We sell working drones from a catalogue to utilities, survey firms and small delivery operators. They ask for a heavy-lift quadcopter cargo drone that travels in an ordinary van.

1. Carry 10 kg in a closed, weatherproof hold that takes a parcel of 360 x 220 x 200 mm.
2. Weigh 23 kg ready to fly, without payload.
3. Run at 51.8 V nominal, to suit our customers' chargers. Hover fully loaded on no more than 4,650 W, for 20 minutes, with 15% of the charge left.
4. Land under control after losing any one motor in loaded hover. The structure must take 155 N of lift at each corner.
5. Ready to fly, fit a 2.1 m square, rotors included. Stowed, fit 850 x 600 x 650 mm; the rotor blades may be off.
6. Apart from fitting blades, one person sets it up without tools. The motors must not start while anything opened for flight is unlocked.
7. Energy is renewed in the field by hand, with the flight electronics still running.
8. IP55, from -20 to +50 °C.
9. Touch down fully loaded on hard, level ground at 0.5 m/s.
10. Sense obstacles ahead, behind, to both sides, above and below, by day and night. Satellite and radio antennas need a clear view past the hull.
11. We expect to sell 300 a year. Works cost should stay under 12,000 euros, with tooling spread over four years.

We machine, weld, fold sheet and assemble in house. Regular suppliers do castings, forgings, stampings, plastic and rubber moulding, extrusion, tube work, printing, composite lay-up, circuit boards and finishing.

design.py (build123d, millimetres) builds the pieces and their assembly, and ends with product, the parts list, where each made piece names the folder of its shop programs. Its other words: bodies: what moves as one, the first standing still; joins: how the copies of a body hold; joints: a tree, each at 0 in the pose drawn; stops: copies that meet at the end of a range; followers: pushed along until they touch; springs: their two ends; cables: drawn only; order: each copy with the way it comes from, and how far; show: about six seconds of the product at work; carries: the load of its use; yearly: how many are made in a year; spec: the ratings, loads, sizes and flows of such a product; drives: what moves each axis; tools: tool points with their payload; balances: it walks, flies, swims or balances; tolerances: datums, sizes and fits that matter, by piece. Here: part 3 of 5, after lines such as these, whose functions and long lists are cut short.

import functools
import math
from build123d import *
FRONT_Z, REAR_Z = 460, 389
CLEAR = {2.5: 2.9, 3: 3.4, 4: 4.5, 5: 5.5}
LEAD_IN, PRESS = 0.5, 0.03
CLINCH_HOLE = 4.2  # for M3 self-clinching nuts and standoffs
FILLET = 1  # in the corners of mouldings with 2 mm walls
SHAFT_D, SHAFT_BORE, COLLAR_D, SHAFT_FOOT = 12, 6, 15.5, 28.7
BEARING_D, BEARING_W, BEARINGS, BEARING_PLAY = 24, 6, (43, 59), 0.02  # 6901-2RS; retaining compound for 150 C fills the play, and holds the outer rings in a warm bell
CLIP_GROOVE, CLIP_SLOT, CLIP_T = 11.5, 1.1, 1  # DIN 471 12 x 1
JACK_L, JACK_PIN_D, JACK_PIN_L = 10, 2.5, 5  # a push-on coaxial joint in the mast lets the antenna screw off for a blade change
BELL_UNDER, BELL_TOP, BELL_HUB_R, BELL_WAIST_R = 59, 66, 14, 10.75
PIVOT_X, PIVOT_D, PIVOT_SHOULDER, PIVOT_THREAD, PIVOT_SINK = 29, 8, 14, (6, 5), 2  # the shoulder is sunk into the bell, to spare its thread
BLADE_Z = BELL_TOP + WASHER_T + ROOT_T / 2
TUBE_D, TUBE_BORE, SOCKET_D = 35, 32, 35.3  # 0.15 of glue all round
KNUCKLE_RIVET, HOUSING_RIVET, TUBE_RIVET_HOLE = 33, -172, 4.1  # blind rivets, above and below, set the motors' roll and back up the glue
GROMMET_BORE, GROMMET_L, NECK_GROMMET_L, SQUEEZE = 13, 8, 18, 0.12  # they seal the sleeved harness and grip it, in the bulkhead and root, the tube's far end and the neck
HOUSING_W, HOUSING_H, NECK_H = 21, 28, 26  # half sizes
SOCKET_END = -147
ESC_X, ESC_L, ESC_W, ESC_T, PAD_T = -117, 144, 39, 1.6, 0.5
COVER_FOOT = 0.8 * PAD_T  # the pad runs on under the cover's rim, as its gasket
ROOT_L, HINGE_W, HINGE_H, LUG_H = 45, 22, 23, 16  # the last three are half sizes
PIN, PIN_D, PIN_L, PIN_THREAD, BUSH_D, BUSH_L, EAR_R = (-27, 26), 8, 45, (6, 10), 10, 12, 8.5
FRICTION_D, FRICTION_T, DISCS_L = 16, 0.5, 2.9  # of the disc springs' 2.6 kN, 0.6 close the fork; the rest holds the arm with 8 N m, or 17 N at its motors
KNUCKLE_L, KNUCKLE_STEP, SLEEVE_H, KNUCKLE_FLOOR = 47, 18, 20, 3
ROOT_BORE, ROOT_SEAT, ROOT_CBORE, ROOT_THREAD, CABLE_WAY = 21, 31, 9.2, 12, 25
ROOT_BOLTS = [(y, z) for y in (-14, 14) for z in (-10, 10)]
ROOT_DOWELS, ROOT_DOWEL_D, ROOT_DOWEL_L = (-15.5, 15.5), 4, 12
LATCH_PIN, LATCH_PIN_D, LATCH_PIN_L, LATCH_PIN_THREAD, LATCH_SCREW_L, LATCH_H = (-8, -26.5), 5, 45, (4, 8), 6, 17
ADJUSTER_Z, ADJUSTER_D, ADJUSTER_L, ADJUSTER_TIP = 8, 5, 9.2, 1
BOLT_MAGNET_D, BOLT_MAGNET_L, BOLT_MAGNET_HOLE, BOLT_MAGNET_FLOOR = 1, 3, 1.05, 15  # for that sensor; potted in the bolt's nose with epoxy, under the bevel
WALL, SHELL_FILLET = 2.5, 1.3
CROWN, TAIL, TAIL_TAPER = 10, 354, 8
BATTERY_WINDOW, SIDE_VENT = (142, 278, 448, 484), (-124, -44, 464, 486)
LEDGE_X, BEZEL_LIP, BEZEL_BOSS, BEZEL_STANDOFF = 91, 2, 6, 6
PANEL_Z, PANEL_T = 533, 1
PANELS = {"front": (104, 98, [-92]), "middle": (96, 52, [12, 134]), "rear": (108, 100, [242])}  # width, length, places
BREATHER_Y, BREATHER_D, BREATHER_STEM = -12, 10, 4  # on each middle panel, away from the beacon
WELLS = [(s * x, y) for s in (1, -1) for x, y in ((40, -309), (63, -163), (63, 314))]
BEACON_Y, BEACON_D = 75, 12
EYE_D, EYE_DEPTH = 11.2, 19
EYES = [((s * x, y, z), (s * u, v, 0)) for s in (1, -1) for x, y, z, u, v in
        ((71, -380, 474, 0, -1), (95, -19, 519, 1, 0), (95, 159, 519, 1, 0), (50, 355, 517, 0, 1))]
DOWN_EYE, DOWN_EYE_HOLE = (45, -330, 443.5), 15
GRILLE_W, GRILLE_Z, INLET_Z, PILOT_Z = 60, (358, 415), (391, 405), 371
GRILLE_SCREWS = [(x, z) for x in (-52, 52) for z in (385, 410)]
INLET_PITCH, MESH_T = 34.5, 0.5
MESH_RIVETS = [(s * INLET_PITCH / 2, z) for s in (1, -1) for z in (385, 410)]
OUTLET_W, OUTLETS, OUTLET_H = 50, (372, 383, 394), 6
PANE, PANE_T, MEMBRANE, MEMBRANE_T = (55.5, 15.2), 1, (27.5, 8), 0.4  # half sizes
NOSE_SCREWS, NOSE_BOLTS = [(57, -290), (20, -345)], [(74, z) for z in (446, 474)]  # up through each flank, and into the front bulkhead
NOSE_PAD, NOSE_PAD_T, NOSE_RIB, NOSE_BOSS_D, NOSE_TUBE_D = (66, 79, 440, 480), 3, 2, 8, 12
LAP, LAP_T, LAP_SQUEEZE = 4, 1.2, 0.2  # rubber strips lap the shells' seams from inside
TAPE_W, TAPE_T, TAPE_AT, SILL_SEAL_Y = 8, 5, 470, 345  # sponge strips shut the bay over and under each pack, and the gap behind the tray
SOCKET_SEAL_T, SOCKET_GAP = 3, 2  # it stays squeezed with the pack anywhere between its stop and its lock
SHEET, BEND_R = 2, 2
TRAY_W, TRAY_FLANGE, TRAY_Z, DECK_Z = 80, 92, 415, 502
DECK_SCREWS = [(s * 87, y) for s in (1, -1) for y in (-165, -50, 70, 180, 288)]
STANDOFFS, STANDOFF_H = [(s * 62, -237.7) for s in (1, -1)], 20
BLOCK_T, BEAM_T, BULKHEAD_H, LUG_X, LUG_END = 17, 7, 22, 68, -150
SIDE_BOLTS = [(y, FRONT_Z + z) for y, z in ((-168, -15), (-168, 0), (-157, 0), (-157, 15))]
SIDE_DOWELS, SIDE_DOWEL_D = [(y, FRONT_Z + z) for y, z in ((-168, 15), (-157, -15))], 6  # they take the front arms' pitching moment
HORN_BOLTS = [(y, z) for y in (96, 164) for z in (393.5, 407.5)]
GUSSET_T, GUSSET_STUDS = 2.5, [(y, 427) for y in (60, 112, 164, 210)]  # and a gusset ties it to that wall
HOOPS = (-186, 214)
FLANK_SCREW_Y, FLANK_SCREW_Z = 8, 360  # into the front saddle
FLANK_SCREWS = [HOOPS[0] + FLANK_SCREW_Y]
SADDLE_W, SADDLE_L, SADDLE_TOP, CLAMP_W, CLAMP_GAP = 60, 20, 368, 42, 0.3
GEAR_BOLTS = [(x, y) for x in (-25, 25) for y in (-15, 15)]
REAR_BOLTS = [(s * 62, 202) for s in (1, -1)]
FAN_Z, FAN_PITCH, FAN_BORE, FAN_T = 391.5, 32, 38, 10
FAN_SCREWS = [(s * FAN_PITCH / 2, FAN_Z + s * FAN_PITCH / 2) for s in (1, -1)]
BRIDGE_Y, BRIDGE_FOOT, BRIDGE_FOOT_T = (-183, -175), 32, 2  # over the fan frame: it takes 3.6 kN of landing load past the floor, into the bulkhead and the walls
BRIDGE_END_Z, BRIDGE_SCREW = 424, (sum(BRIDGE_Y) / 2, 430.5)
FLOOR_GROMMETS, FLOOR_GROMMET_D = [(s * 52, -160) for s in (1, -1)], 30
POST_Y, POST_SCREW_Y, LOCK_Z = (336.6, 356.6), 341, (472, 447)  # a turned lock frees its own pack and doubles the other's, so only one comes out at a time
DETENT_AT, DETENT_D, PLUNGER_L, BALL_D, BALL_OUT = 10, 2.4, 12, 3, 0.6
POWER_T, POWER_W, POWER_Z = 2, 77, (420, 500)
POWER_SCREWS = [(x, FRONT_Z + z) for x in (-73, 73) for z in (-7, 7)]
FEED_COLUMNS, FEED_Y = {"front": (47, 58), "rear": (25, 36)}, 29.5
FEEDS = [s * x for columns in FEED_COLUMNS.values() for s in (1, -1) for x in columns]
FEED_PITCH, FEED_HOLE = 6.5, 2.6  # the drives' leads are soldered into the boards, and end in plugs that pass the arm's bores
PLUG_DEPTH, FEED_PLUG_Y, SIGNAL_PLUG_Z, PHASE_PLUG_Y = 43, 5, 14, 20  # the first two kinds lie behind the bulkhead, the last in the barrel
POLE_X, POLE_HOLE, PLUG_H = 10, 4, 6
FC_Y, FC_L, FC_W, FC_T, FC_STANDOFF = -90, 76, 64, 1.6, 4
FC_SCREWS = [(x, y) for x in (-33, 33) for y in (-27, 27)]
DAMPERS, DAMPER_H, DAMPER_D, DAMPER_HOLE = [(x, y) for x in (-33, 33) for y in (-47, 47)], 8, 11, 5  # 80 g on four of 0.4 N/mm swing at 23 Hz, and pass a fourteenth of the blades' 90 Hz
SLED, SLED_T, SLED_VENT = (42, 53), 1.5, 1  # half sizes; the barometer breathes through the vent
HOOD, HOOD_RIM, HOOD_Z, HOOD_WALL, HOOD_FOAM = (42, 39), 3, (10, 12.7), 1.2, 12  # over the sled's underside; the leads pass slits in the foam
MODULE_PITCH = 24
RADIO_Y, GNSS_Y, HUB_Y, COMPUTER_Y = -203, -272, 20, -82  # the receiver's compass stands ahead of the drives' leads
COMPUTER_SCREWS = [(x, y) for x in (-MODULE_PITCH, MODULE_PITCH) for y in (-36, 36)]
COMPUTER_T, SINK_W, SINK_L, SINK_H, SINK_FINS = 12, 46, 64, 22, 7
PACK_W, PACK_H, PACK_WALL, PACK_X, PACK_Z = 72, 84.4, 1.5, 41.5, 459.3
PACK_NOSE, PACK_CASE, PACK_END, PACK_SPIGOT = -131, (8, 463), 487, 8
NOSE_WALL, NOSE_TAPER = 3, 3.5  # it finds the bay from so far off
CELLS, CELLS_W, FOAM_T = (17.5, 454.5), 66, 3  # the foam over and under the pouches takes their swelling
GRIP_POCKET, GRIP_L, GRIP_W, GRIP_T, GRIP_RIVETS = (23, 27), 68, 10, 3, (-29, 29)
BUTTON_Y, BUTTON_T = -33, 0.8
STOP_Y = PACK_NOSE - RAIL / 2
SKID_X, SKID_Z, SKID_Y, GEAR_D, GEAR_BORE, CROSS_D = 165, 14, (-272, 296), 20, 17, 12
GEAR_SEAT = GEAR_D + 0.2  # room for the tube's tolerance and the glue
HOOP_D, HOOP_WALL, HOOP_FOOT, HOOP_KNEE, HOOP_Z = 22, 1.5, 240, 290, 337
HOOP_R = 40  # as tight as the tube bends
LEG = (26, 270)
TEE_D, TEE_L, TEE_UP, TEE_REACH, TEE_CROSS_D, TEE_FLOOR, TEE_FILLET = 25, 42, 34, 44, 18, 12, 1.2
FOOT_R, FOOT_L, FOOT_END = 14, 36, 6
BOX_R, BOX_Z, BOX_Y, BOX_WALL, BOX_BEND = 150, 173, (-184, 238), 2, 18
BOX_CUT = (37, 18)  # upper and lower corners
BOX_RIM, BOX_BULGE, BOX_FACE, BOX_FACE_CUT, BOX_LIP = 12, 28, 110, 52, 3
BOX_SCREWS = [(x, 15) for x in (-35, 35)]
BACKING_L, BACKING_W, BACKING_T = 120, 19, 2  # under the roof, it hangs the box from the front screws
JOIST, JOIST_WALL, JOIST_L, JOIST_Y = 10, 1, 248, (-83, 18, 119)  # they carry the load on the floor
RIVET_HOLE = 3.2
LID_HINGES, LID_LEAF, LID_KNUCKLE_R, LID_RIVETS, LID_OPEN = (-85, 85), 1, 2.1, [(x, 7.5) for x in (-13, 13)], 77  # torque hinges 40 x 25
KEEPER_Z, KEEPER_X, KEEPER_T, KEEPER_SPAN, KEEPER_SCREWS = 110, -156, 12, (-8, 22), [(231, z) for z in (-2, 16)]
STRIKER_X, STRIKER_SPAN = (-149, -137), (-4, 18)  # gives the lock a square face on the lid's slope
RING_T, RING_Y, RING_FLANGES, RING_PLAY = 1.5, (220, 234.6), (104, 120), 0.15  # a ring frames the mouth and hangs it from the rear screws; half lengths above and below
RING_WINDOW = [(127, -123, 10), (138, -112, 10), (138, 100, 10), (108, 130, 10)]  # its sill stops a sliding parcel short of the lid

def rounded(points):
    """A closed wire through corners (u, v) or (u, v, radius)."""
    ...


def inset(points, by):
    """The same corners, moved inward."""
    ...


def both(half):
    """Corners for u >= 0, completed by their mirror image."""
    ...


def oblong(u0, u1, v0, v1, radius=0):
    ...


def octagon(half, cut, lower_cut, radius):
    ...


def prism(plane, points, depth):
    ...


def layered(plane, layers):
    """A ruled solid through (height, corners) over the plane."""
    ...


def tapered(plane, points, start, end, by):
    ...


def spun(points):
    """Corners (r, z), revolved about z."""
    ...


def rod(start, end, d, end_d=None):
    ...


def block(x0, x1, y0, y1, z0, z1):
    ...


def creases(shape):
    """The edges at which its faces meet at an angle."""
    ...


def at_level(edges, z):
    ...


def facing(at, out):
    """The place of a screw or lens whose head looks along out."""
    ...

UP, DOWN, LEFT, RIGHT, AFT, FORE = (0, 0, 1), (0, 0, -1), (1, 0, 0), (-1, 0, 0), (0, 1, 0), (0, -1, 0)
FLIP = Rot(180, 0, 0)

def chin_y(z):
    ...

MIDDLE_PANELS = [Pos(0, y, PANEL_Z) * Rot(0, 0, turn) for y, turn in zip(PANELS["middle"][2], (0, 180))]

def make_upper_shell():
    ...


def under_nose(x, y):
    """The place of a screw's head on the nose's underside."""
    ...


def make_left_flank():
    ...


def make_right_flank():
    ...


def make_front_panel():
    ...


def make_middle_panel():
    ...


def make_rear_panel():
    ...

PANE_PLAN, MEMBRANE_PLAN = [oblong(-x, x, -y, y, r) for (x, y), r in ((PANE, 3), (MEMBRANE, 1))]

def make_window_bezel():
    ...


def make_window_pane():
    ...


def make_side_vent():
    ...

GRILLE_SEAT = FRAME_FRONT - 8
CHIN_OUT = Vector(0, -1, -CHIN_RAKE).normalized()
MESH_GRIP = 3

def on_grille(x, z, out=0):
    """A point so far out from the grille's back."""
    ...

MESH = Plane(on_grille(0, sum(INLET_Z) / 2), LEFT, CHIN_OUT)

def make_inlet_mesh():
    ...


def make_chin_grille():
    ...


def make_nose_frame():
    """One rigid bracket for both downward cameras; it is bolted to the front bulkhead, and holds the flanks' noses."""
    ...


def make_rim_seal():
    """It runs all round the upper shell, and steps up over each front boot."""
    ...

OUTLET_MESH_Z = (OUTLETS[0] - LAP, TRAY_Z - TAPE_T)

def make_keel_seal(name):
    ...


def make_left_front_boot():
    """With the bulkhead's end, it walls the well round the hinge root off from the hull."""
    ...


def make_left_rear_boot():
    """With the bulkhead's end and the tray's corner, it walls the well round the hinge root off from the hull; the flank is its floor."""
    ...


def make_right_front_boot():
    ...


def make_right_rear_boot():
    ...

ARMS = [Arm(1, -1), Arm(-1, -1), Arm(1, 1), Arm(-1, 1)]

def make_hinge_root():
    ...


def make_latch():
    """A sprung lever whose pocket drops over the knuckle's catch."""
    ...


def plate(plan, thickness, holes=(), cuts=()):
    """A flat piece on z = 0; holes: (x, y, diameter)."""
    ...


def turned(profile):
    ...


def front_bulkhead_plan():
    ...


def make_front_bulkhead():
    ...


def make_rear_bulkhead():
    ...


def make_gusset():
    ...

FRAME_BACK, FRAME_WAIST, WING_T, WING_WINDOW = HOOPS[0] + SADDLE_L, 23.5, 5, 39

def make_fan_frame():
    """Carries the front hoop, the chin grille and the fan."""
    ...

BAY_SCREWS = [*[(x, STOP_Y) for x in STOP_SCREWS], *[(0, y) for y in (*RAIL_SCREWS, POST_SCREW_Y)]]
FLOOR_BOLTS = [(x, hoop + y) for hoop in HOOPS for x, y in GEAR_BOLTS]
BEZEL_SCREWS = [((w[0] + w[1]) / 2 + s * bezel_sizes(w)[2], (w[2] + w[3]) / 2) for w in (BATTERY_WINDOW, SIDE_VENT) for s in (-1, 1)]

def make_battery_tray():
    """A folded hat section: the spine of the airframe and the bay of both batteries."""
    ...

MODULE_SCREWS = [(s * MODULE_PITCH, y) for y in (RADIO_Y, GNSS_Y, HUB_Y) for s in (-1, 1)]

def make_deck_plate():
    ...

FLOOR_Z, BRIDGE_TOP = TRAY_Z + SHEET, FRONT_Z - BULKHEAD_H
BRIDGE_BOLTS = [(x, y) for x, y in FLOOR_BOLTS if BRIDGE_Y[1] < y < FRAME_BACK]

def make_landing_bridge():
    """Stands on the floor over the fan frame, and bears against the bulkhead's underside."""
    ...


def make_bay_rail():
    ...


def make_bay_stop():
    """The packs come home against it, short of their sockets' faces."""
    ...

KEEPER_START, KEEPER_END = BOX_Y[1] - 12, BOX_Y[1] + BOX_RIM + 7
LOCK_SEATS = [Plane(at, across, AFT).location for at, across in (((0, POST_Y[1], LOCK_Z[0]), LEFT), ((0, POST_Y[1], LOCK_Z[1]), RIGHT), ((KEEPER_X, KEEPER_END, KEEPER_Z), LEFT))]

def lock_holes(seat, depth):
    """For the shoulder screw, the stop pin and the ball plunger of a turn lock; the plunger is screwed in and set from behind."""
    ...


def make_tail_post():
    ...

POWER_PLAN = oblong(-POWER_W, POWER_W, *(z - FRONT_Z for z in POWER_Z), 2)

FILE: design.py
def make_power_board():
    poles = [(s * PACK_X + x, PACK_Z - FRONT_Z, POLE_HOLE) for s in (1, -1) for x in (-POLE_X, POLE_X)]
    feeds = [(x, FEED_Y + s * FEED_PITCH, FEED_HOLE) for x in FEEDS for s in (1, -1)]
    return plate(POWER_PLAN, POWER_T, [*[(x, z - FRONT_Z, 3.2) for x, z in POWER_SCREWS], *poles, *feeds])


FC_PLAN = oblong(-FC_L / 2, FC_L / 2, -FC_W / 2, FC_W / 2, 3)


def make_flight_board():
    return plate(FC_PLAN, FC_T, [(x, y, 3.2) for x, y in FC_SCREWS])


SLED_PLAN = oblong(-SLED[0], SLED[0], -SLED[1], SLED[1], 6)
SLED_HOLES = [(x, y, DAMPER_HOLE) for x, y in DAMPERS]
HOOD_PLAN = oblong(-HOOD[0], HOOD[0], -HOOD[1], HOOD[1], 5)


def make_sensor_sled():
    """Carries the flight board on the dampers, and gives them mass to work against."""
    return plate(SLED_PLAN, SLED_T, [*SLED_HOLES, (0, 0, SLED_VENT), *[(x, y, CLINCH_HOLE) for x, y in FC_SCREWS]])


def make_flight_hood():
    low, top = HOOD_Z
    with BuildPart() as hood:
        add(prism(Plane.XY.offset(low), HOOD_PLAN, top - low))
        add(prism(Plane.XY.offset(low), inset(HOOD_PLAN, HOOD_RIM), top - low - HOOD_WALL), mode=Mode.SUBTRACT)
        add([rod((x, y, FC_STANDOFF + FC_T), (x, y, top), 6.5) for x, y in FC_SCREWS])
        add([rod((x, y, 0), (x, y, top), CLEAR[3]) for x, y in FC_SCREWS], mode=Mode.SUBTRACT)
    return hood.part


def make_hood_gasket():
    return plate(HOOD_PLAN, HOOD_FOAM, cuts=[inset(HOOD_PLAN, HOOD_RIM)])


def sink_section():
    fin, gap = 1.8, (SINK_W - 1.8) / (SINK_FINS - 1)
    teeth = [p for k in range(SINK_FINS) for x in [SINK_W / 2 - k * gap] for p in ((x, 3), (x, SINK_H), (x - fin, SINK_H), (x - fin, 3))]
    return [(-SINK_W / 2, 0), (SINK_W / 2, 0), *teeth[1:-1]]


def make_heat_sink():
    with BuildPart() as sink:
        extrude(Face(rounded(sink_section())), SINK_L, UP)
    return sink.part


# ---------------------------------------------------------------- Batteries, along z from their noses

def pack_section(wall=0):
    """Runners at the corners leave room for the screw heads in the bay."""
    w, h = PACK_W / 2, PACK_H / 2
    quarter = [(w - 10, 3 - h, 1), (w - 7.5, -h, 1), (w, -h, 3)]
    return inset(both([*quarter, *[(x, -y, r) for x, y, r in reversed(quarter)]]), wall)


def pack_room(wall=0):
    w, h = PACK_W / 2 - PACK_WALL, PACK_H / 2 - 3 - PACK_WALL
    return inset(oblong(-w, w, -h, h, 3), wall)


def make_pack_case():
    with BuildPart() as case:
        add(prism(Plane.XY.offset(PACK_CASE[0]), pack_section(), PACK_CASE[1] - PACK_CASE[0]))
        add(prism(Plane.XY, pack_section(PACK_WALL), PACK_END), mode=Mode.SUBTRACT)
    return case.part


PLUG_PLAN = oblong(-20, 20, -7, 7, 2)


def nose_room():
    return layered(Plane.XY, [(NOSE_WALL, pack_room(3.5)), (PACK_CASE[0], pack_room(2)), (PACK_CASE[0] + PACK_SPIGOT, pack_room(1.85))])


def make_pack_nose():
    start, end = PACK_CASE[0], PACK_CASE[0] + PACK_SPIGOT
    with BuildPart() as nose:
        add(tapered(Plane.XY, pack_section(), start, 0, NOSE_TAPER))
        add(tapered(Plane.XY, pack_room(0.1), start, end, 0.1))
        add(nose_room(), mode=Mode.SUBTRACT)
        add(prism(Plane.XY, inset(PLUG_PLAN, -0.1), NOSE_WALL), mode=Mode.SUBTRACT)
    return nose.part


HANDLE_WALL = 2.2
HANDLE_HOLES = [*[(x, 0, RIVET_HOLE) for x in GRIP_RIVETS], (0, BUTTON_Y, 2)]


def handle_moulding():
    start, (x, y) = PACK_CASE[1], GRIP_POCKET
    pocket = oblong(-x, x, -y, y, 4)  # fingers hook behind the bar that spans it
    with BuildPart() as handle:
        add(prism(Plane.XY.offset(start), pack_section(), 1.5))
        add(tapered(Plane.XY, pack_room(0.1 - PACK_WALL), start, PACK_END, 0.4))
        add(tapered(Plane.XY, pack_room(0.1), start, start - PACK_SPIGOT, 0.1))
        add(tapered(Plane.XY, pack_room(1.6), start - PACK_SPIGOT, PACK_END - HANDLE_WALL, 0.5), mode=Mode.SUBTRACT)
        add(tapered(Plane.XY, inset(pocket, -2), PACK_END - 1, start + 2, 0.4))
        add(tapered(Plane.XY, pocket, PACK_END, start + 4, 0.4), mode=Mode.SUBTRACT)
        fillet(at_level(handle.edges(), PACK_END - HANDLE_WALL) + at_level(handle.edges(), start + 4), FILLET)
        fillet(at_level(handle.edges(), start + 2), FILLET + 2)
    return handle.part


def make_pack_handle():
    with BuildPart() as handle:
        add(handle_moulding())
        add([rod((x, y, PACK_END), (x, y, PACK_END - HANDLE_WALL), d) for x, y, d in HANDLE_HOLES], mode=Mode.SUBTRACT)
    return handle.part


GRIP_PLAN, GRIP_HOLES = oblong(-GRIP_L / 2, GRIP_L / 2, -GRIP_W / 2, GRIP_W / 2, 3), HANDLE_HOLES[:2]


def make_pack_grip():
    return plate(GRIP_PLAN, GRIP_T, GRIP_HOLES)


CELLS_H = PACK_H - 2 * (3 + PACK_WALL + FOAM_T)
FOAM_PLAN = oblong(-CELLS_W / 2 + 2, CELLS_W / 2 - 2, *CELLS, 3)


def make_cell_foam():
    return plate(FOAM_PLAN, FOAM_T)


# ---------------------------------------------------------------- Landing gear and box

def hoop_path():
    return [(SKID_X, HOOP_FOOT), (SKID_X, HOOP_KNEE), (SKID_X - HOOP_Z + HOOP_KNEE, HOOP_Z)]


def bent_hoop():
    half = hoop_path()
    with BuildPart() as hoop:
        with BuildLine(Plane.XZ):
            FilletPolyline(*both(half), radius=HOOP_R)
        with BuildSketch(Plane.XY.offset(HOOP_FOOT)):
            with Locations((SKID_X, 0)):
                Circle(HOOP_D / 2)
                Circle(HOOP_D / 2 - HOOP_WALL, mode=Mode.SUBTRACT)
        sweep()
    return hoop.part


def make_hoop():
    with BuildPart() as hoop:
        add(bent_hoop())
        add([rod((s * SKID_X, 0, HOOP_FOOT), (s * SKID_X, 0, LEG[1]), GEAR_SEAT) for s in (1, -1)], mode=Mode.SUBTRACT)
    return hoop.part


def hoop_bed():
    return rod((-70, 0, HOOP_Z), (70, 0, HOOP_Z), HOOP_D)


SADDLE_FOOT, SADDLE_WALL, SADDLE_END, INSERT_HOLE = HOOP_Z + CLAMP_GAP, 3, 4.2, 4


def saddle_outside():
    return tapered(Plane.XY, oblong(-SADDLE_W, SADDLE_W, -SADDLE_L, SADDLE_L, 7), SADDLE_TOP, SADDLE_FOOT, 0.45).cut(hoop_bed())


def saddle_moulding():
    top, foot, wall = SADDLE_TOP, SADDLE_FOOT, SADDLE_WALL
    with BuildPart() as room:
        add(tapered(Plane.XY, oblong(SADDLE_END - SADDLE_W, SADDLE_W - SADDLE_END, wall - SADDLE_L, SADDLE_L - wall, 4), top, foot + wall, 0.45))
        add(rod((-70, 0, HOOP_Z), (70, 0, HOOP_Z), HOOP_D + 2 * wall), mode=Mode.SUBTRACT)
        add([rod((x, y, foot), (x, y, top), 10, 9.2) for x, y in GEAR_BOLTS], mode=Mode.SUBTRACT)
        add([tapered(Plane.XY, oblong(x - 1.3, x + 1.3, -SADDLE_L, SADDLE_L), foot, top, 0.35) for x, y in GEAR_BOLTS if y > 0], mode=Mode.SUBTRACT)
    with BuildPart() as saddle:
        add(saddle_outside())
        add([room.part, *[rod((x, y, foot), (x, y, top), CLEAR[4], CLEAR[4] + 0.6) for x, y in GEAR_BOLTS]], mode=Mode.SUBTRACT)
    return saddle.part


def make_gear_saddle():
    with BuildPart() as saddle:
        add(saddle_moulding())
        add([rod((s * SADDLE_W, FLANK_SCREW_Y, FLANK_SCREW_Z), (s * 50, FLANK_SCREW_Y, FLANK_SCREW_Z), INSERT_HOLE) for s in (1, -1)], mode=Mode.SUBTRACT)
    return saddle.part


BOX_TOP = BOX_Z + BOX_R
CLAMP_SEAT, CLAMP_CBORE, CLAMP_WINDOW = BOX_TOP + 5, 7.6, oblong(-17, 17, -15.5, 15.5, 6.5)


def make_gear_clamp():
    with BuildPart() as clamp:
        add(prism(Plane.XY.offset(BOX_TOP), oblong(-CLAMP_W, CLAMP_W, -SADDLE_L, SADDLE_L, 3), HOOP_Z - CLAMP_GAP - BOX_TOP))
        add([hoop_bed(), prism(Plane.XY.offset(BOX_TOP), CLAMP_WINDOW, HOOP_Z - BOX_TOP)], mode=Mode.SUBTRACT)
        with Locations(*GEAR_BOLTS):
            Cylinder(CLEAR[4] / 2, 900, mode=Mode.SUBTRACT)
        add([rod((x, y, BOX_TOP), (x, y, CLAMP_SEAT), CLAMP_CBORE) for x, y in GEAR_BOLTS], mode=Mode.SUBTRACT)
        with Locations(*BOX_SCREWS):
            Cylinder(2, 900, mode=Mode.SUBTRACT)
    return clamp.part


def tee_outside():
    """The skid runs along y, the leg goes up and the cross tube to -x."""
    with BuildPart() as tee:
        add([rod((0, -TEE_L / 2, 0), (0, TEE_L / 2, 0), TEE_D), rod((0, 0, 0), (0, 0, TEE_UP), TEE_D - 0.4), rod((0, 0, 0), (-TEE_REACH, 0, 0), TEE_CROSS_D + 0.5, TEE_CROSS_D - 0.5)])
        fillet(creases(tee.part) - tee.edges().filter_by(GeomType.CIRCLE), TEE_FILLET)
    return tee.part


def tee_bores():
    """By the way that each one's core is drawn; the draft is the glue's gap."""
    seat = GEAR_SEAT
    return {AFT: rod((0, 0, 0), (0, TEE_L / 2, 0), seat, seat + 0.4), FORE: rod((0, 0, 0), (0, -TEE_L / 2, 0), seat, seat + 0.4),
            UP: rod((0, 0, TEE_FLOOR - 4), (0, 0, TEE_UP), seat - 0.08, seat + 0.42).cut(rod((0, -TEE_L, 0), (0, TEE_L, 0), 2 * TEE_FLOOR)),
            RIGHT: rod((-TEE_FLOOR, 0, 0), (-TEE_REACH, 0, 0), CROSS_D + 0.1, CROSS_D + 0.7)}


def make_skid_tee():
    with BuildPart() as tee:
        add(tee_outside())
        add(list(tee_bores().values()), mode=Mode.SUBTRACT)
    return tee.part


def make_skid_cap():
    r = GEAR_D / 2 - 0.3
    return turned([(0, -FOOT_END), (FOOT_R - 4, 1 - FOOT_END, 8), (FOOT_R, 1, 6), (FOOT_R, FOOT_L - FOOT_END - 5, 4), (FOOT_R - 2, FOOT_L - FOOT_END), (r, FOOT_L - FOOT_END), (r, 0), (0, 0)])


def box_plan(by=0):
    return inset(octagon(BOX_R, *BOX_CUT, BOX_BEND), by)


SLEEVE_L = BOX_Y[1] - BOX_Y[0]
SLEEVE_BOLTS = [(x, hoop + y) for hoop in HOOPS for x, y in BOX_SCREWS]
SLEEVE_RIVETS = [(at + x, BOX_Y[1] - y) for at in LID_HINGES for x, y in LID_RIVETS]


def make_box_sleeve():
    """One sheet, bent hot and welded along its floor."""
    with BuildPart() as sleeve:
        add(prism(Plane.XZ.offset(-BOX_Y[1]), box_plan(), SLEEVE_L))
        add(prism(Plane.XZ.offset(-BOX_Y[1]), box_plan(BOX_WALL), SLEEVE_L), mode=Mode.SUBTRACT)
        add([rod((x, y, BOX_R), (x, y, BOX_R - 3), d) for holes, d in ((SLEEVE_BOLTS, CLEAR[4]), (SLEEVE_RIVETS, RIVET_HOLE)) for x, y in holes], mode=Mode.SUBTRACT)
        add([rod((-BOX_R, y, KEEPER_Z - BOX_Z + z), (3 - BOX_R, y, KEEPER_Z - BOX_Z + z), CLEAR[3]) for y, z in KEEPER_SCREWS], mode=Mode.SUBTRACT)
    return sleeve.part


BACKING_PLAN, BACKING_HOLES = oblong(-BACKING_L / 2, BACKING_L / 2, -BACKING_W / 2, BACKING_W / 2, 4), [(x, 0, CLEAR[4]) for x, _ in BOX_SCREWS]


def make_box_backing():
    return plate(BACKING_PLAN, BACKING_T, BACKING_HOLES)


def make_box_joist():
    with BuildPart() as joist:
        with BuildSketch(Plane.YZ):
            Rectangle(JOIST, JOIST)
            Rectangle(JOIST - 2 * JOIST_WALL, JOIST - 2 * JOIST_WALL, mode=Mode.SUBTRACT)
        extrude(amount=JOIST_L / 2, both=True)
    return joist.part


def box_end_body(wall, start=0):
    """The embossed end over z = 0, with y up; with a wall, the room in it."""
    rim, shoulder, top = BOX_WALL + 1.9 if wall else 0, BOX_RIM - wall / 2, BOX_BULGE - wall
    dish = layered(Plane.XY, [(start, box_plan(rim)), (shoulder, box_plan(rim + 0.2)), (top, octagon(BOX_FACE - wall / 3, BOX_FACE_CUT, BOX_FACE_CUT, 4))])
    with BuildPart() as end:
        add(prism(Plane.XY.offset(start), box_plan(-10), top - start))
        add(tapered(Plane.XY, inset(octagon(79, 30, 30, 3), -wall / 2), top - 3, BOX_BULGE + 1, -4), mode=Mode.SUBTRACT)
        for angle, reach in ((45, 176), (135, 176), (225, 184), (315, 184)):
            slope = Plane((116, 0, top - 6), z_dir=(8, 0, reach - 116), x_dir=(reach - 116, 0, -8))
            pocket = (tapered(Plane.XY, inset(oblong(116, reach, -16, 16, 2), -wall), 5, BOX_BULGE + 1, -4) & prism(slope, oblong(-30, 120, -40, 40), 40)).solid()
            add(pocket.fillet(FILLET + wall, pocket.faces().filter_by(slope).edges()).rotate(Axis.Z, angle), mode=Mode.SUBTRACT)
        if wall:
            fillet(at_level(end.edges(), top), FILLET)
            dish = dish.fillet(FILLET, at_level(dish.edges(), shoulder))
        add(dish, mode=Mode.INTERSECT)
    return end.part


@functools.cache
def make_box_end():
    with BuildPart() as end:
        add(box_end_body(0))
        add(tapered(Plane.XY, box_plan(BOX_WALL + 0.4), 0, -BOX_LIP, 0.3))
        add(box_end_body(BOX_WALL, -BOX_LIP), mode=Mode.SUBTRACT)
    return end.part


LID_HOLES = [(at + x, z) for at in LID_HINGES for x, z in LID_RIVETS]


def make_box_lid():
    with BuildPart() as lid:
        add(make_box_end())
        add([rod((x, BOX_R, z), (x, BOX_R - 6, z), RIVET_HOLE) for x, z in LID_HOLES], mode=Mode.SUBTRACT)
    return lid.part


def make_lid_keeper():
    """On the box's right wall."""
    with BuildPart() as keeper:
        add(block(-BOX_R - KEEPER_T, -BOX_R, KEEPER_START, KEEPER_END, *(KEEPER_Z + z for z in KEEPER_SPAN)))
        add([rod((-BOX_R, y, KEEPER_Z + z), (-BOX_R - KEEPER_T, y, KEEPER_Z + z), 3) for y, z in KEEPER_SCREWS], mode=Mode.SUBTRACT)
        add(lock_holes(LOCK_SEATS[2], KEEPER_END - KEEPER_START), mode=Mode.SUBTRACT)
    return keeper.part


def make_lid_striker():
    rise = (BOX_BULGE - BOX_RIM) / (BOX_R - 0.2 - BOX_FACE)
    slope = [(x, BOX_Y[1] + BOX_BULGE + (x + BOX_FACE) * rise) for x in STRIKER_X]
    with BuildPart() as striker:
        add(prism(Plane.XY.offset(KEEPER_Z + STRIKER_SPAN[0]), [*slope, *[(x, KEEPER_END - 0.2) for x in STRIKER_X[::-1]]], STRIKER_SPAN[1] - STRIKER_SPAN[0]))
    return striker.part


RING_EDGES = (BOX_R - BOX_WALL, BOX_WALL + RING_PLAY - BOX_R)  # the flanges' outer faces
RING_HOLES = [*[(x, y, CLEAR[4]) for x, y in SLEEVE_BOLTS if y > RING_Y[0]], *[(x, y, RIVET_HOLE) for x, y in SLEEVE_RIVETS]]


def make_mouth_ring():
    """Its upper flange takes the box's rear screws and the hinges' rivets."""
    t, (y0, y1), (top, foot) = RING_T, RING_Y, RING_EDGES
    with BuildPart() as ring:
        add(prism(Plane.XZ.offset(-y0), box_plan(BOX_WALL + RING_PLAY), -t))
        add(block(-BOX_R, BOX_R, y0, y1, foot + 2 * t, top - 2 * t), mode=Mode.INTERSECT)
        add(prism(Plane.XZ.offset(-y0), both(RING_WINDOW), -t), mode=Mode.SUBTRACT)
        for z, half, s in zip(RING_EDGES, RING_FLANGES, (t, -t)):
            add(prism(Plane.YZ.offset(-half), [(y0, z - 2 * s), (y0, z, 2 * t), (y1, z), (y1, z - s), (y0 + t, z - s, t), (y0 + t, z - 2 * s)], 2 * half))
        add([rod((x, y, top), (x, y, top - t), d) for x, y, d in RING_HOLES], mode=Mode.SUBTRACT)
    return ring.part


# ---------------------------------------------------------------- Bought parts

def tube(outer, inner, length):
    with BuildPart() as piece:
        with BuildSketch():
            Circle(outer / 2)
            Circle(inner / 2, mode=Mode.SUBTRACT)
        extrude(amount=length)
    return piece.part


def keyed(profile, flats, depth):
    """A screw from its profile, with a hexagon socket in its head."""
    top = max(p[1] for p in profile)
    with BuildPart() as screw:
        add(spun(profile))
        with BuildSketch(Plane.XY.offset(top)):
            RegularPolygon(flats / 2, 6, major_radius=False)
        extrude(amount=-depth, mode=Mode.SUBTRACT)
    return screw.part


def shank(d, length):
    return [(0, -length), (0.38 * d, -length), (d / 2, 0.12 * d - length), (d / 2, 0)]


def make_button_screw(d, length):
    r, k = min(0.95 * d, 5.25), 0.55 * d  # ISO 7380
    return keyed([*shank(d, length), (r, 0), (r, 0.15 * k), (0.8 * r, 0.62 * k), (0.45 * r, k), (0, k)], 0.62 * d, 0.5 * k)


def make_cap_screw(d, length):
    r = {4: 3.5, 5: 4.25}[d]  # ISO 4762
    return keyed([*shank(d, length), (r, 0), (r, 0.9 * d), (0.9 * r, d), (0, d)], d - 1, 0.5 * d)


def make_insert():
    return turned(oblong(1.5, INSERT_HOLE / 2, -4, 0))


def make_shoulder_screw(d, shoulder, thread, head_d):
    r, head = d / 2 - 0.015, head_d / 2
    return keyed([*shank(*thread), (r, 0), (r, shoulder), (head, shoulder), (head, shoulder + 2), (head - 0.5, shoulder + 2.5), (0, shoulder + 2.5)], d / 2, 2)


def sleeve(d, length, thread):
    """The shank of a sleeve nut; it ends inside the upper ear, so that its screw draws the ears together."""
    r, core, floor = d / 2 - 0.015, thread[0] / 2, thread[1] - length
    return [(0, floor), (core, floor), (core, -length), (r - 0.05 * d, -length), (r, 0.05 * d - length), (r, 0)]


def make_hinge_pin():
    return keyed([*sleeve(PIN_D, PIN_L, PIN_THREAD), (6.5, 0), (6.5, 2), (6, 2.5), (0, 2.5)], 4, 2.2)


DOME_HEAD = [(4.5, 0), (4.5, 0.5), (3.5, 1.3), (2, 1.8), (0, 1.8)]


def make_latch_pin():
    return keyed([*sleeve(LATCH_PIN_D, LATCH_PIN_L, LATCH_PIN_THREAD), *DOME_HEAD], 2.5, 1.4)


def make_latch_screw():
    return keyed([*shank(LATCH_PIN_THREAD[0], LATCH_SCREW_L), *DOME_HEAD], 2.5, 1.4)


def make_adjuster():
    tip, end = ADJUSTER_TIP, -ADJUSTER_L
    return keyed([(0, end), (tip, end), (tip + 0.2, end + 0.2), (tip + 0.2, end + 1.2), *shank(ADJUSTER_D, ADJUSTER_L - 1.2)[1:], (0, 0)], 2.5, 2)


def make_dowel(d, length):
    end = 0.1 * d
    return turned([(0, 0), (d / 2 - end, 0), (d / 2, end), (d / 2, length - end), (d / 2 - end, length), (0, length)])


def make_bolt_magnet():
    return turned(oblong(0, BOLT_MAGNET_D / 2, 0, BOLT_MAGNET_L))


def make_rivet(grip, d=3):
    r, k = 0.87 * d, 0.6 * d
    return turned([(0, -grip - k), (0.65 * r, -grip - 0.72 * k), (r, -grip), (d / 2, -grip), (d / 2, 0), (r, 0), (0.65 * r, 0.72 * k), (0, k)])


def make_blind_rivet():
    """4 x 8, as set against the tube's bore."""
    bulb = 2.8
    grip = SLEEVE_H - math.sqrt(TUBE_BORE**2 / 4 - bulb**2)
    return turned([(0, -grip - 2.5), (2, -grip - 2.5), (bulb, -grip - 1), (bulb, -grip), (2, -grip), (2, 0), (4, 0), (2.6, 1), (1, 1.3), (0, 1.3)])


def make_lock_nut():
    d, flats, height, top = 5, 8, 4.7, 6.2  # ISO 7040
    with BuildPart() as nut:
        with BuildSketch():
            RegularPolygon(flats / 2, 6, major_radius=False)
        extrude(amount=height)
        add(rod((0, 0, height), (0, 0, top), 0.94 * flats, 0.8 * flats))
        Cylinder(d / 2, 4 * top, mode=Mode.SUBTRACT)
    return nut.part


def make_set_screw(d, length):
    return keyed([*shank(d, length), (0, 0)], d / 2, 0.39 * d)


def make_clinch_stud(d, length):
    return turned([(0, 0), (d / 2, 0), (d / 2, length - 0.6), (d / 2 - 0.6, length), (0, length)])


def make_plunger():
    """The body of an M5 ball plunger, under z = 0."""
    r = BALL_D / 2 + 0.05
    with BuildPart() as body:
        add(turned([(r, 0), (2.1, 0), (2.5, -0.4), (2.5, 0.4 - PLUNGER_L), (2.1, -PLUNGER_L), (0, -PLUNGER_L), (0, -7.5), (r, -7.5)]))
        add(block(-3, 3, -0.4, 0.4, -PLUNGER_L, 0.9 - PLUNGER_L), mode=Mode.SUBTRACT)
    return body.part


def make_plunger_ball():
    with BuildPart() as ball:
        with Locations((0, 0, BALL_OUT - BALL_D / 2)):
            Sphere(BALL_D / 2)
    return ball.part


def make_mast_jack():
    r, pin = SHAFT_BORE / 2 - 0.02, JACK_PIN_D / 2 + 0.02
    return turned([(0, -JACK_L), (r, -JACK_L), (r, 0), (pin + 0.5, 0), (pin, -0.5), (pin, -JACK_PIN_L), (0, -JACK_PIN_L)])


def make_antenna(profile):
    """With the pin of its push-on plug."""
    return turned([(0, -JACK_PIN_L), (JACK_PIN_D / 2, -JACK_PIN_L), (JACK_PIN_D / 2, 0), *profile])


def make_clinch_nut():
    return turned([(1.5, -0.9), (CLINCH_HOLE / 2, -0.9), (CLINCH_HOLE / 2, 0), (3.15, 0), (3.15, 1.5), (1.5, 1.5)])


def make_sleeve_grommet(seat, length=GROMMET_L):
    """Its wall is squeezed between the harness and a bore of that diameter."""
    return tube(round(seat + SQUEEZE * (seat - GROMMET_BORE), 1), GROMMET_BORE, length)


def make_floor_grommet():
    r, bore, rim, lip = FLOOR_GROMMET_D / 2, 12, 18.5, 2.2
    return turned([(bore, -lip, 0.4), (rim, -lip, 0.8), (rim, 0, 0.8), (r, 0), (r, SHEET), (rim, SHEET, 0.8), (rim, SHEET + lip, 0.8), (bore, SHEET + lip, 0.4)])


def make_circlip():
    with BuildPart() as ring:
        with BuildSketch():
            with Locations((0, 0.35)):
                Circle(CLIP_GROOVE / 2 + 1.45)
            with Locations((-3.35, -6.5), (3.35, -6.5)):
                Circle(1.7)
                Circle(0.7, mode=Mode.SUBTRACT)
            Circle(CLIP_GROOVE / 2, mode=Mode.SUBTRACT)
            Rectangle(3.3, 10, align=(Align.CENTER, Align.MAX), mode=Mode.SUBTRACT)
        extrude(amount=CLIP_T)
    return ring.part


def make_standoff():
    """M3, male and female."""
    with BuildPart() as post:
        with BuildSketch():
            RegularPolygon(2.75, 6, major_radius=False)
        extrude(amount=STANDOFF_H)
        add(rod((0, 0, 0), (0, 0, -6), 3))
        add(rod((0, 0, STANDOFF_H), (0, 0, STANDOFF_H - 6), 3), mode=Mode.SUBTRACT)
    return post.part


def make_damper():
    """A hollow ball, whose necks are pulled through the deck and the sled."""
    neck, ball, h = DAMPER_HOLE / 2, DAMPER_D / 2, DAMPER_H
    end = lambda z, s: [(neck, z), (neck + 0.9, z), (neck + 0.9, z + 0.8 * s), (neck - 0.5, z + 2.2 * s), (1.2, z + 2.2 * s)]
    return turned([(neck, 0), (ball, 0, 2), (ball, h, 2), (neck, h), *end(h + SLED_T, 1), (1.2, h - 1), (ball - 1, h - 1, 1), (ball - 1, 1, 1), (1.2, 1), *end(-SHEET, -1)[::-1]])


def make_breather():
    r = BREATHER_D / 2
    return turned([(0, -PANEL_T - WALL), (BREATHER_STEM / 2, -PANEL_T - WALL), (BREATHER_STEM / 2, 0), (r, 0), (r, 1.6, 1.4), (0, 2.2)])


def make_module(width, length, height, screws=()):
    """A cased electronic unit, with M3 holes in its base."""
    with BuildPart() as unit:
        with BuildSketch():
            RectangleRounded(width, length, 3)
        extrude(amount=height)
        chamfer(unit.edges().group_by(Axis.Z)[-1], 0.8)
        for x, y in screws:
            add(rod((x, y, 0), (x, y, 6), 3), mode=Mode.SUBTRACT)
    return unit.part


def make_camera(d, barrel, body):
    with BuildPart() as camera:
        add(spun([(0, -barrel), (d / 2, -barrel), (d / 2, 0), (0.36 * d, 0), (0.32 * d, -0.8), (0.15 * d, -0.3), (0, -0.2)]))
        add(block(-7, 7, -7, 7, -barrel - body, -barrel))
    return camera.part


def make_beacon():
    r = BEACON_D / 2
    return turned([(0, -11), (r + 3, -11), (r + 3, -3.2), (r, -3.2), (r, 2.5, 3), (0, 3)])


def make_fan():
    with BuildPart() as fan:
        with BuildSketch():
            RectangleRounded(40, 40, 3.4)
            Circle(18.7, mode=Mode.SUBTRACT)
            with GridLocations(FAN_PITCH, FAN_PITCH, 2, 2):
                Circle(1.75, mode=Mode.SUBTRACT)
        extrude(amount=FAN_T)
        with Locations((0, 0, FAN_T - 1)):
            Cylinder(10.5, 2)
            with PolarLocations(14.5, 3, 90):
                Box(9.5, 3.8, 2)
    return fan.part


def make_fan_rotor():
    with BuildPart() as rotor:
        with Locations((0, 0, 4.2)):
            Cylinder(10.5, 7.4)
            with PolarLocations(13.8, 7):
                Box(7.6, 9, 0.8, rotation=(40, 0, 0))
    return rotor.part


def make_cell_stack():
    w, h, (start, end) = CELLS_W / 2, CELLS_H / 2, CELLS
    with BuildPart() as stack:
        add(prism(Plane.XY.offset(start), oblong(-w, w, -h, h, 2), end - start))
        add([block(*sorted((s * (w - 1), s * w)), y - 0.3, y + 0.3, start + 20, end)
             for s in (1, -1) for y in (CELLS_H / 14 * k for k in range(-6, 7))], mode=Mode.SUBTRACT)  # seams of the fourteen pouches
    return stack.part


TONGUE = [(-15, -3.5, 1.5), (15, -3.5, 1.5), (15, 0.5, 1), (12, 3.5, 1), (-15, 3.5, 1.5)]  # its cut corner keys the pack
SOCKET_L = PACK_NOSE - 1 - SOCKET_GAP - LUG_END - POWER_T


def make_pack_plug():
    with BuildPart() as plug:
        add(prism(Plane.XY.offset(-1), PLUG_PLAN, 9))
        add(prism(Plane.XY.offset(NOSE_WALL), inset(PLUG_PLAN, -3), 2))
        add(prism(Plane.XY.offset(-1), TONGUE, -10))
    return plug.part


SOCKET_SEAL_HOLE = inset(TONGUE, -0.1)


def make_socket_seal():
    return plate(PLUG_PLAN, SOCKET_SEAL_T, cuts=[SOCKET_SEAL_HOLE])


def make_pack_socket():
    with BuildPart() as socket:
        add(prism(Plane.XY, PLUG_PLAN, SOCKET_L))
        add(prism(Plane.XY.offset(SOCKET_L), inset(TONGUE, -0.15), -11), mode=Mode.SUBTRACT)
        add(tapered(Plane.XY, inset(TONGUE, -0.15), SOCKET_L - 2, SOCKET_L, -1.5), mode=Mode.SUBTRACT)
    return socket.part


def make_lead_plug(width, height, length, cut):
    """A mated pair on leads that run along z; its cut corners key it."""
    x, y = width / 2, height / 2
    plan = [(-x, -y, 1), (x - cut, -y), (x, cut - y), (x, y - cut), (x - cut, y), (-x, y, 1)]
    with BuildPart() as pair:
        add([prism(Plane.XY, plan, 2 * length / 3), prism(Plane.XY.offset(2 * length / 3), inset(plan, 0.3), length / 3)])
    return pair.part

def make_hinge_leaf(side):
    """One leaf of a torque hinge; the pin lies along x in the fixed leaf, and the other leaf grips it."""
    r = LID_KNUCKLE_R
    with BuildPart() as leaf:
        add(block(-20, 20, *sorted((side * (r + 0.2), side * 12.5)), 0, LID_LEAF))
        for x0, x1 in ([(-6.6, 6.6)] if side > 0 else [(-20, -6.7), (6.7, 20)]):
            add([rod((x0, 0, r), (x1, 0, r), 2 * r - 0.1), block(x0, x1, *sorted((0, side * 3)), 0, LID_LEAF)])
        add(rod((-20, 0, r), (20, 0, r), 2.2 - PRESS * (side > 0)), mode=Mode.SUBTRACT if side > 0 else Mode.ADD)
        with Locations(*[(x, side * y) for x, y in LID_RIVETS]):
            Cylinder(1.65, 10, mode=Mode.SUBTRACT)
    return leaf.part


# ---------------------------------------------------------------- Where everything sits

HERE, SIDES = Location(), (1, -1)
MOTORS = [arm.end * turn for arm in ARMS for turn in (HERE, FLIP)]  # upper, lower, upper, ...
SPINS = [arm.end * Rot(0, 0, phase) for arm in ARMS for phase in arm.phases]
ROTORS = [spin * (FLIP if m % 2 else HERE) for m, spin in enumerate(SPINS)]
ANTICLOCKWISE = [m for m in range(8) if (ARMS[m // 2].hand < 0) != bool(m % 2)]
CLOCKWISE = [m for m in range(8) if m not in ANTICLOCKWISE]
BLADES = [[spin * Rot(0, 0, a) * Pos(PIVOT_X, 0, -BLADE_Z if m % 2 else BLADE_Z) for a in (0, 180)] for m, spin in enumerate(SPINS)]
PIVOTS = [rotor * Pos(s * PIVOT_X, 0, BELL_TOP) for rotor in ROTORS for s in SIDES]
WALLS = [arm.end * Plane((0, s * HOUSING_W, 0), LEFT, (0, s, 0)).location for arm in ARMS for s in SIDES]
BOARDS = [wall * Pos(ESC_X, 0, PAD_T) for wall in WALLS]
COVERS = [wall * Pos(0, 0, COVER_FOOT) for wall in WALLS]
PACKS = [Plane((s * PACK_X, PACK_NOSE, PACK_Z), LEFT, AFT).location for s in SIDES]
POWER = Plane((0, LUG_END + POWER_T, FRONT_Z), LEFT, FORE).location
DECK_TOP = DECK_Z + SHEET
SLED_PLACE = Pos(0, FC_Y, DECK_TOP + DAMPER_H)
FLIGHT = SLED_PLACE * Pos(0, 0, FC_STANDOFF)
FAN = Plane((0, FRAME_BACK, FAN_Z), LEFT, AFT).location
RADAR_T = 8
RADARS = [Plane(at, across, out).location for at, across, out in (
    ((0, front_bulkhead_plan()[0][1], FRONT_Z), LEFT, FORE), ((TRAY_W, 60, FRONT_Z), AFT, LEFT), ((-TRAY_W, 60, FRONT_Z), AFT, RIGHT),
    ((0, 300, TRAY_Z), LEFT, DOWN), ((0, 244, DECK_TOP), LEFT, UP), ((0, 324, DECK_TOP + 11), LEFT, AFT))]
CAMERAS = [*[facing(Vector(at) - Vector(out) * 0.3, out) for at, out in EYES], *[facing((s * DOWN_EYE[0], *DOWN_EYE[1:]), DOWN) for s in SIDES]]
PILOT = facing((0, chin_y(PILOT_Z) - 1.5, PILOT_Z), FORE)
LID = Plane((0, BOX_Y[1], BOX_Z), RIGHT, AFT).location
BOX_SLEEVE = Pos(0, 0, BOX_Z)
NOSE_SEATS = [under_nose(s * x, y) for s in SIDES for x, y in NOSE_SCREWS]
OUTLET_MESHES = [Plane((0, TAIL - 3 - WALL - 0.05, sum(OUTLET_MESH_Z) / 2), (s * 80, -1.5, 0), (-s * 1.5, -80, 0)).location for s in SIDES]
OUTLET_MESH_PLAN = oblong(0.2, OUTLET_W + LAP, *[z - sum(OUTLET_MESH_Z) / 2 for z in OUTLET_MESH_Z], 1)


def feed_plug(arm, wall):
    """Its z runs into the hull, as does the signal plug's."""
    return arm.upright * Plane((-ROOT_L - PLUG_DEPTH, -wall * FEED_PLUG_Y, 0), UP, RIGHT).location


def signal_plug(arm, wall):
    return arm.upright * Plane((-ROOT_L - PLUG_DEPTH, 0, wall * SIGNAL_PLUG_Z), AFT, RIGHT).location


PHASE_PLUGS = [motor * Pos(0, -PHASE_PLUG_Y, -17) for motor in MOTORS]


def bezel_places(window):
    return [Plane((s * TRAY_W, (window[0] + window[1]) / 2, (window[2] + window[3]) / 2), AFT, (s, 0, 0)).location for s in SIDES]


def copies(piece, places):
    return [place * piece for place in places]


def some(name, unit=0, each=1):
    """The names of one unit's copies, where every unit has so many."""
    return [f"{name}-{unit * each + k + 1}" for k in range(each)]


def one(name, unit=0):
    return f"{name}-{unit + 1}"


def blade_name(m, k):
    return one("CCW blade", 2 * ANTICLOCKWISE.index(m) + k) if m in ANTICLOCKWISE else one("CW blade", 2 * CLOCKWISE.index(m) + k)


def shaft_name(m):
    return one("Mast shaft", m) if m < 4 else one("Motor shaft", m - 4)


def rotor_name(m):
    return f"{ARMS[m // 2].name} {'lower' if m % 2 else 'upper'} rotor"


def tube_length(arm):
    return arm.reach + SOCKET_END - KNUCKLE_FLOOR


def tube_rivets(arm):
    return [frame * facing((x, 0, s * SLEEVE_H), (0, 0, s)) for frame, x in ((arm.hinge, KNUCKLE_RIVET), (arm.end, HOUSING_RIVET)) for s in SIDES]


if __name__ == "__main__":
    module_holes = [(s * MODULE_PITCH, 0) for s in SIDES]
    bearing_places = [motor * Pos(0, 0, z) for motor in MOTORS for z in BEARINGS]
    tube_places = [arm.hinge * Pos(KNUCKLE_FLOOR, 0, 0) * Rot(0, 90, 0) for arm in ARMS]
    cross_l = 2 * (SKID_X - TEE_FLOOR)
    assembly = Compound(children=[
        HERE * make_battery_tray(),  # Battery tray-1
        *copies(make_clinch_nut(), [facing((x, y, DECK_Z - SHEET), DOWN) for x, y in DECK_SCREWS]),  # Tray nut
        *copies(tube(CLINCH_HOLE, 3, BEZEL_STANDOFF), [facing((s * (TRAY_W - SHEET), y, z), (s, 0, 0)) for s in SIDES for y, z in BEZEL_SCREWS]),  # Bezel standoff
        *copies(make_floor_grommet(), [Pos(x, y, TRAY_Z) for x, y in FLOOR_GROMMETS]),  # Floor grommet
        HERE * make_front_bulkhead(),  # Front bulkhead-1
        HERE * make_rear_bulkhead(),  # Rear bulkhead-1
        HERE * make_fan_frame(),  # Fan frame-1
        HERE * make_landing_bridge(),  # Landing bridge-1
        Pos(0, 0, DECK_Z) * make_deck_plate(),  # Deck plate-1
        *copies(make_clinch_nut(), [facing((x, y, DECK_Z), DOWN) for x, y in WELLS]),  # Deck nut
        Pos(0, 0, FLOOR_Z) * make_bay_rail(),  # Bay rail-1
        Pos(0, STOP_Y, FLOOR_Z) * make_bay_stop(),  # Bay stop-1
        HERE * make_tail_post(),  # Tail post-1
        *copies(make_button_screw(5, 12), [facing((s * TRAY_W, y, z), (s, 0, 0)) for s in SIDES for y, z in SIDE_BOLTS]),  # Bulkhead screw
        *copies(make_dowel(SIDE_DOWEL_D, TRAY_W - LUG_X), [facing((s * LUG_X, y, z), (s, 0, 0)) for s in SIDES for y, z in SIDE_DOWELS]),  # Bulkhead dowel
        *copies(make_clinch_stud(5, 12), [facing((s * (TRAY_W - SHEET), y, z), (s, 0, 0)) for s in SIDES for y, z in GUSSET_STUDS]),  # Gusset stud
        *copies(make_gusset(), [Plane.YZ.offset(x).location for x in (TRAY_W, -TRAY_W - GUSSET_T)]),  # Gusset
        *copies(make_lock_nut(), [facing((s * (TRAY_W + GUSSET_T), y, z), (s, 0, 0)) for s in SIDES for y, z in GUSSET_STUDS]),  # Gusset nut
        *copies(make_button_screw(5, 10), [facing((s * (TRAY_W + GUSSET_T), y, z), (s, 0, 0)) for s in SIDES for y, z in HORN_BOLTS]),  # Gusset screw
        *copies(make_button_screw(4, 10), [Pos(x, y, FLOOR_Z) for x, y in FLOOR_BOLTS if (x, y) not in BRIDGE_BOLTS]),  # Floor screw
        *copies(make_button_screw(4, 12), [Pos(x, y, FLOOR_Z + BRIDGE_FOOT_T) for x, y in BRIDGE_BOLTS]),  # Long floor screw
        *copies(make_button_screw(4, 8), [facing((s * TRAY_W, *BRIDGE_SCREW), (s, 0, 0)) for s in SIDES]),  # Bridge screw
        *copies(make_button_screw(4, 8), [Pos(x, y, FLOOR_Z) for x, y in REAR_BOLTS]),  # Short floor screw
        *copies(make_button_screw(3, 8), [facing((x, y, TRAY_Z), DOWN) for x, y in BAY_SCREWS] + [Pos(0, POST_SCREW_Y, DECK_TOP)]),  # Rail screw
        *copies(make_standoff(), [Pos(x, y, FRONT_Z + BULKHEAD_H) for x, y in STANDOFFS]),  # Deck standoff
        *copies(make_button_screw(3, 6), [Pos(x, y, DECK_TOP) for x, y in DECK_SCREWS + STANDOFFS]),  # Deck screw
        POWER * make_power_board(),  # Power board-1
        *copies(make_pack_socket(), [Plane((s * PACK_X, LUG_END + POWER_T, PACK_Z), LEFT, AFT).location for s in SIDES]),  # Pack socket
        *copies(make_button_screw(3, 8), [facing((x, LUG_END + POWER_T, z), AFT) for x, z in POWER_SCREWS]),  # Power board screw
        FLIGHT * make_flight_board(),  # Flight board-1
        *copies(make_damper(), [Pos(x, FC_Y + y, DECK_TOP) for x, y in DAMPERS]),  # Damper
        SLED_PLACE * make_sensor_sled(),  # Sensor sled-1
        *copies(tube(CLINCH_HOLE, 3, FC_STANDOFF), [SLED_PLACE * Pos(x, y, 0) for x, y in FC_SCREWS]),  # Sled standoff
        SLED_PLACE * Pos(0, 0, SLED_T) * make_hood_gasket(),  # Hood gasket-1
        SLED_PLACE * make_flight_hood(),  # Flight hood-1
        *copies(make_button_screw(3, 12), [SLED_PLACE * Pos(x, y, HOOD_Z[1]) for x, y in FC_SCREWS]),  # Flight board screw
        Pos(0, RADIO_Y, DECK_TOP) * make_module(60, 42, 12, module_holes),  # Radio-1
        Pos(0, GNSS_Y, DECK_TOP) * make_module(60, 36, 10, module_holes),  # Satellite receiver-1
        Pos(0, HUB_Y, DECK_TOP) * make_module(60, 56, 14, module_holes),  # Vision hub-1
        *copies(make_button_screw(3, 6), [facing((x, y, DECK_Z), DOWN) for x, y in MODULE_SCREWS]),  # Module screw
        Pos(0, COMPUTER_Y, TRAY_Z) * FLIP * make_module(64, 88, COMPUTER_T, COMPUTER_SCREWS),  # Computer-1
        *copies(make_button_screw(3, 6), [Pos(x, COMPUTER_Y + y, FLOOR_Z) for x, y in COMPUTER_SCREWS]),  # Computer screw
        Plane((0, COMPUTER_Y - SINK_L / 2, TRAY_Z - COMPUTER_T), LEFT, AFT).location * make_heat_sink(),  # Heat sink-1
        FAN * make_fan(),  # Fan-1
        FAN * make_fan_rotor(),  # Fan rotor-1
        *copies(make_button_screw(3, 16), [facing((x, FRAME_BACK + FAN_T, z), AFT) for x, z in FAN_SCREWS]),  # Fan screw
        *copies(make_module(44, 22, RADAR_T), RADARS),  # Radar
        HERE * make_upper_shell(),  # Upper shell-1
        HERE * make_left_flank(),  # Left flank-1
        HERE * make_right_flank(),  # Right flank-1
        HERE * make_left_front_boot(),  # Left front boot-1
        HERE * make_right_front_boot(),  # Right front boot-1
        HERE * make_left_rear_boot(),  # Left rear boot-1
        HERE * make_right_rear_boot(),  # Right rear boot-1
        HERE * make_rim_seal(),  # Rim seal-1
        HERE * make_keel_seal("Chin seal"),  # Chin seal-1
        HERE * make_keel_seal("Belly seal"),  # Belly seal-1
        HERE * make_keel_seal("Tail seal"),  # Tail seal-1
        Pos(0, SILL_SEAL_Y, TRAY_Z - TAPE_T) * plate(oblong(3 - TRAY_W, TRAY_W - 3, -TAPE_W / 2, TAPE_W / 2), TAPE_T),  # Sill seal-1
        *copies(plate(OUTLET_MESH_PLAN, MESH_T), OUTLET_MESHES),  # Outlet mesh
        HERE * make_nose_frame(),  # Nose frame-1
        *copies(make_insert(), [seat * Pos(0, 0, -WALL - 0.2) for seat in NOSE_SEATS]),  # Nose insert
        *copies(make_button_screw(3, 6), NOSE_SEATS),  # Nose screw
        *copies(make_button_screw(3, 8), [facing((s * x, front_bulkhead_plan()[0][1] - NOSE_PAD_T, z), FORE) for s in SIDES for x, z in NOSE_BOLTS]),  # Nose frame screw
        Pos(0, PANELS["front"][2][0], PANEL_Z) * make_front_panel(),  # Front panel-1
        *copies(make_middle_panel(), MIDDLE_PANELS),  # Middle panel
        *copies(make_breather(), [place * Pos(0, BREATHER_Y, PANEL_T) for place in MIDDLE_PANELS]),  # Breather
        Pos(0, PANELS["rear"][2][0], PANEL_Z) * make_rear_panel(),  # Rear panel-1
        Pos(0, BEACON_Y, 538) * make_beacon(),  # Beacon-1
        *copies(make_camera(EYE_D - 0.2, EYE_DEPTH + 1, 8), CAMERAS),  # Stereo camera
        *copies(make_button_screw(3, 6), [Pos(x, y, DECK_TOP + WALL) for x, y in WELLS]),  # Shell screw
        *copies(make_button_screw(3, 6), [facing((s * (SADDLE_W + WALL), y, FLANK_SCREW_Z), (s, 0, 0)) for s in SIDES for y in FLANK_SCREWS]),  # Flank screw
        *copies(make_window_bezel(), bezel_places(BATTERY_WINDOW)),  # Window bezel
        *copies(make_window_pane(), [place * Pos(0, 0, 2) for place in bezel_places(BATTERY_WINDOW)]),  # Window pane
        *copies(make_side_vent(), bezel_places(SIDE_VENT)),  # Side vent
        *copies(plate(MEMBRANE_PLAN, MEMBRANE_T), bezel_places(SIDE_VENT)),  # Vent membrane
        *copies(make_button_screw(3, 6), [facing((s * (TRAY_W + BEZEL_BOSS), y, z), (s, 0, 0)) for s in SIDES for y, z in BEZEL_SCREWS]),  # Bezel screw
        HERE * make_chin_grille(),  # Chin grille-1
        MESH.offset(-MESH_T).location * make_inlet_mesh(),  # Inlet mesh-1
        *copies(make_rivet(MESH_GRIP, 2), [facing(on_grille(x, z, MESH_GRIP - MESH_T), CHIN_OUT) for x, z in MESH_RIVETS]),  # Mesh rivet
        PILOT * make_camera(8, 4, 4),  # Pilot camera-1
        *copies(make_button_screw(2.5, 12), [facing((x, GRILLE_SEAT, z), FORE) for x, z in GRILLE_SCREWS]),  # Grille screw
        *copies(make_hinge_root(), [arm.hinge for arm in ARMS]),  # Hinge root
        *copies(make_cap_screw(5, 25), [arm.hinge * facing((-ROOT_SEAT, y, z), LEFT) for arm in ARMS for y, z in ROOT_BOLTS]),  # Root bolt
        *copies(tube(BUSH_D, PIN_D + 0.04, BUSH_L), [arm.hinge * Pos(*PIN, z) for arm in ARMS for z in (LUG_H - BUSH_L, -LUG_H)]),  # Hinge bush
        *copies(make_dowel(ROOT_DOWEL_D, ROOT_DOWEL_L), [arm.foot * facing((-ROOT_DOWEL_L / 2, 0, z), LEFT) for arm in ARMS for z in ROOT_DOWELS]),  # Root dowel
        *copies(tube(FRICTION_D, PIN_D + 0.4, FRICTION_T), [arm.hinge * Pos(*PIN, z) for arm in ARMS for z in (LUG_H, -LUG_H - FRICTION_T)]),  # Friction washer
        *copies(make_hinge_pin(), [arm.pin * facing((0, 0, -HINGE_H), DOWN) for arm in ARMS]),  # Hinge pin
        *copies(tube(12.5, 6.2, DISCS_L), [arm.pin * Pos(0, 0, HINGE_H) for arm in ARMS]),  # Hinge spring
        *copies(make_button_screw(6, 10), [arm.pin * Pos(0, 0, HINGE_H + DISCS_L) for arm in ARMS]),  # Hinge screw
        *copies(make_latch(), [arm.hinge for arm in ARMS]),  # Latch
        *copies(make_latch_pin(), [arm.upright * Pos(LATCH_PIN[0], arm.hand * LATCH_PIN[1], HINGE_H) for arm in ARMS]),  # Latch pin
        *copies(make_latch_screw(), [arm.upright * facing((LATCH_PIN[0], arm.hand * LATCH_PIN[1], -HINGE_H), DOWN) for arm in ARMS]),  # Latch screw
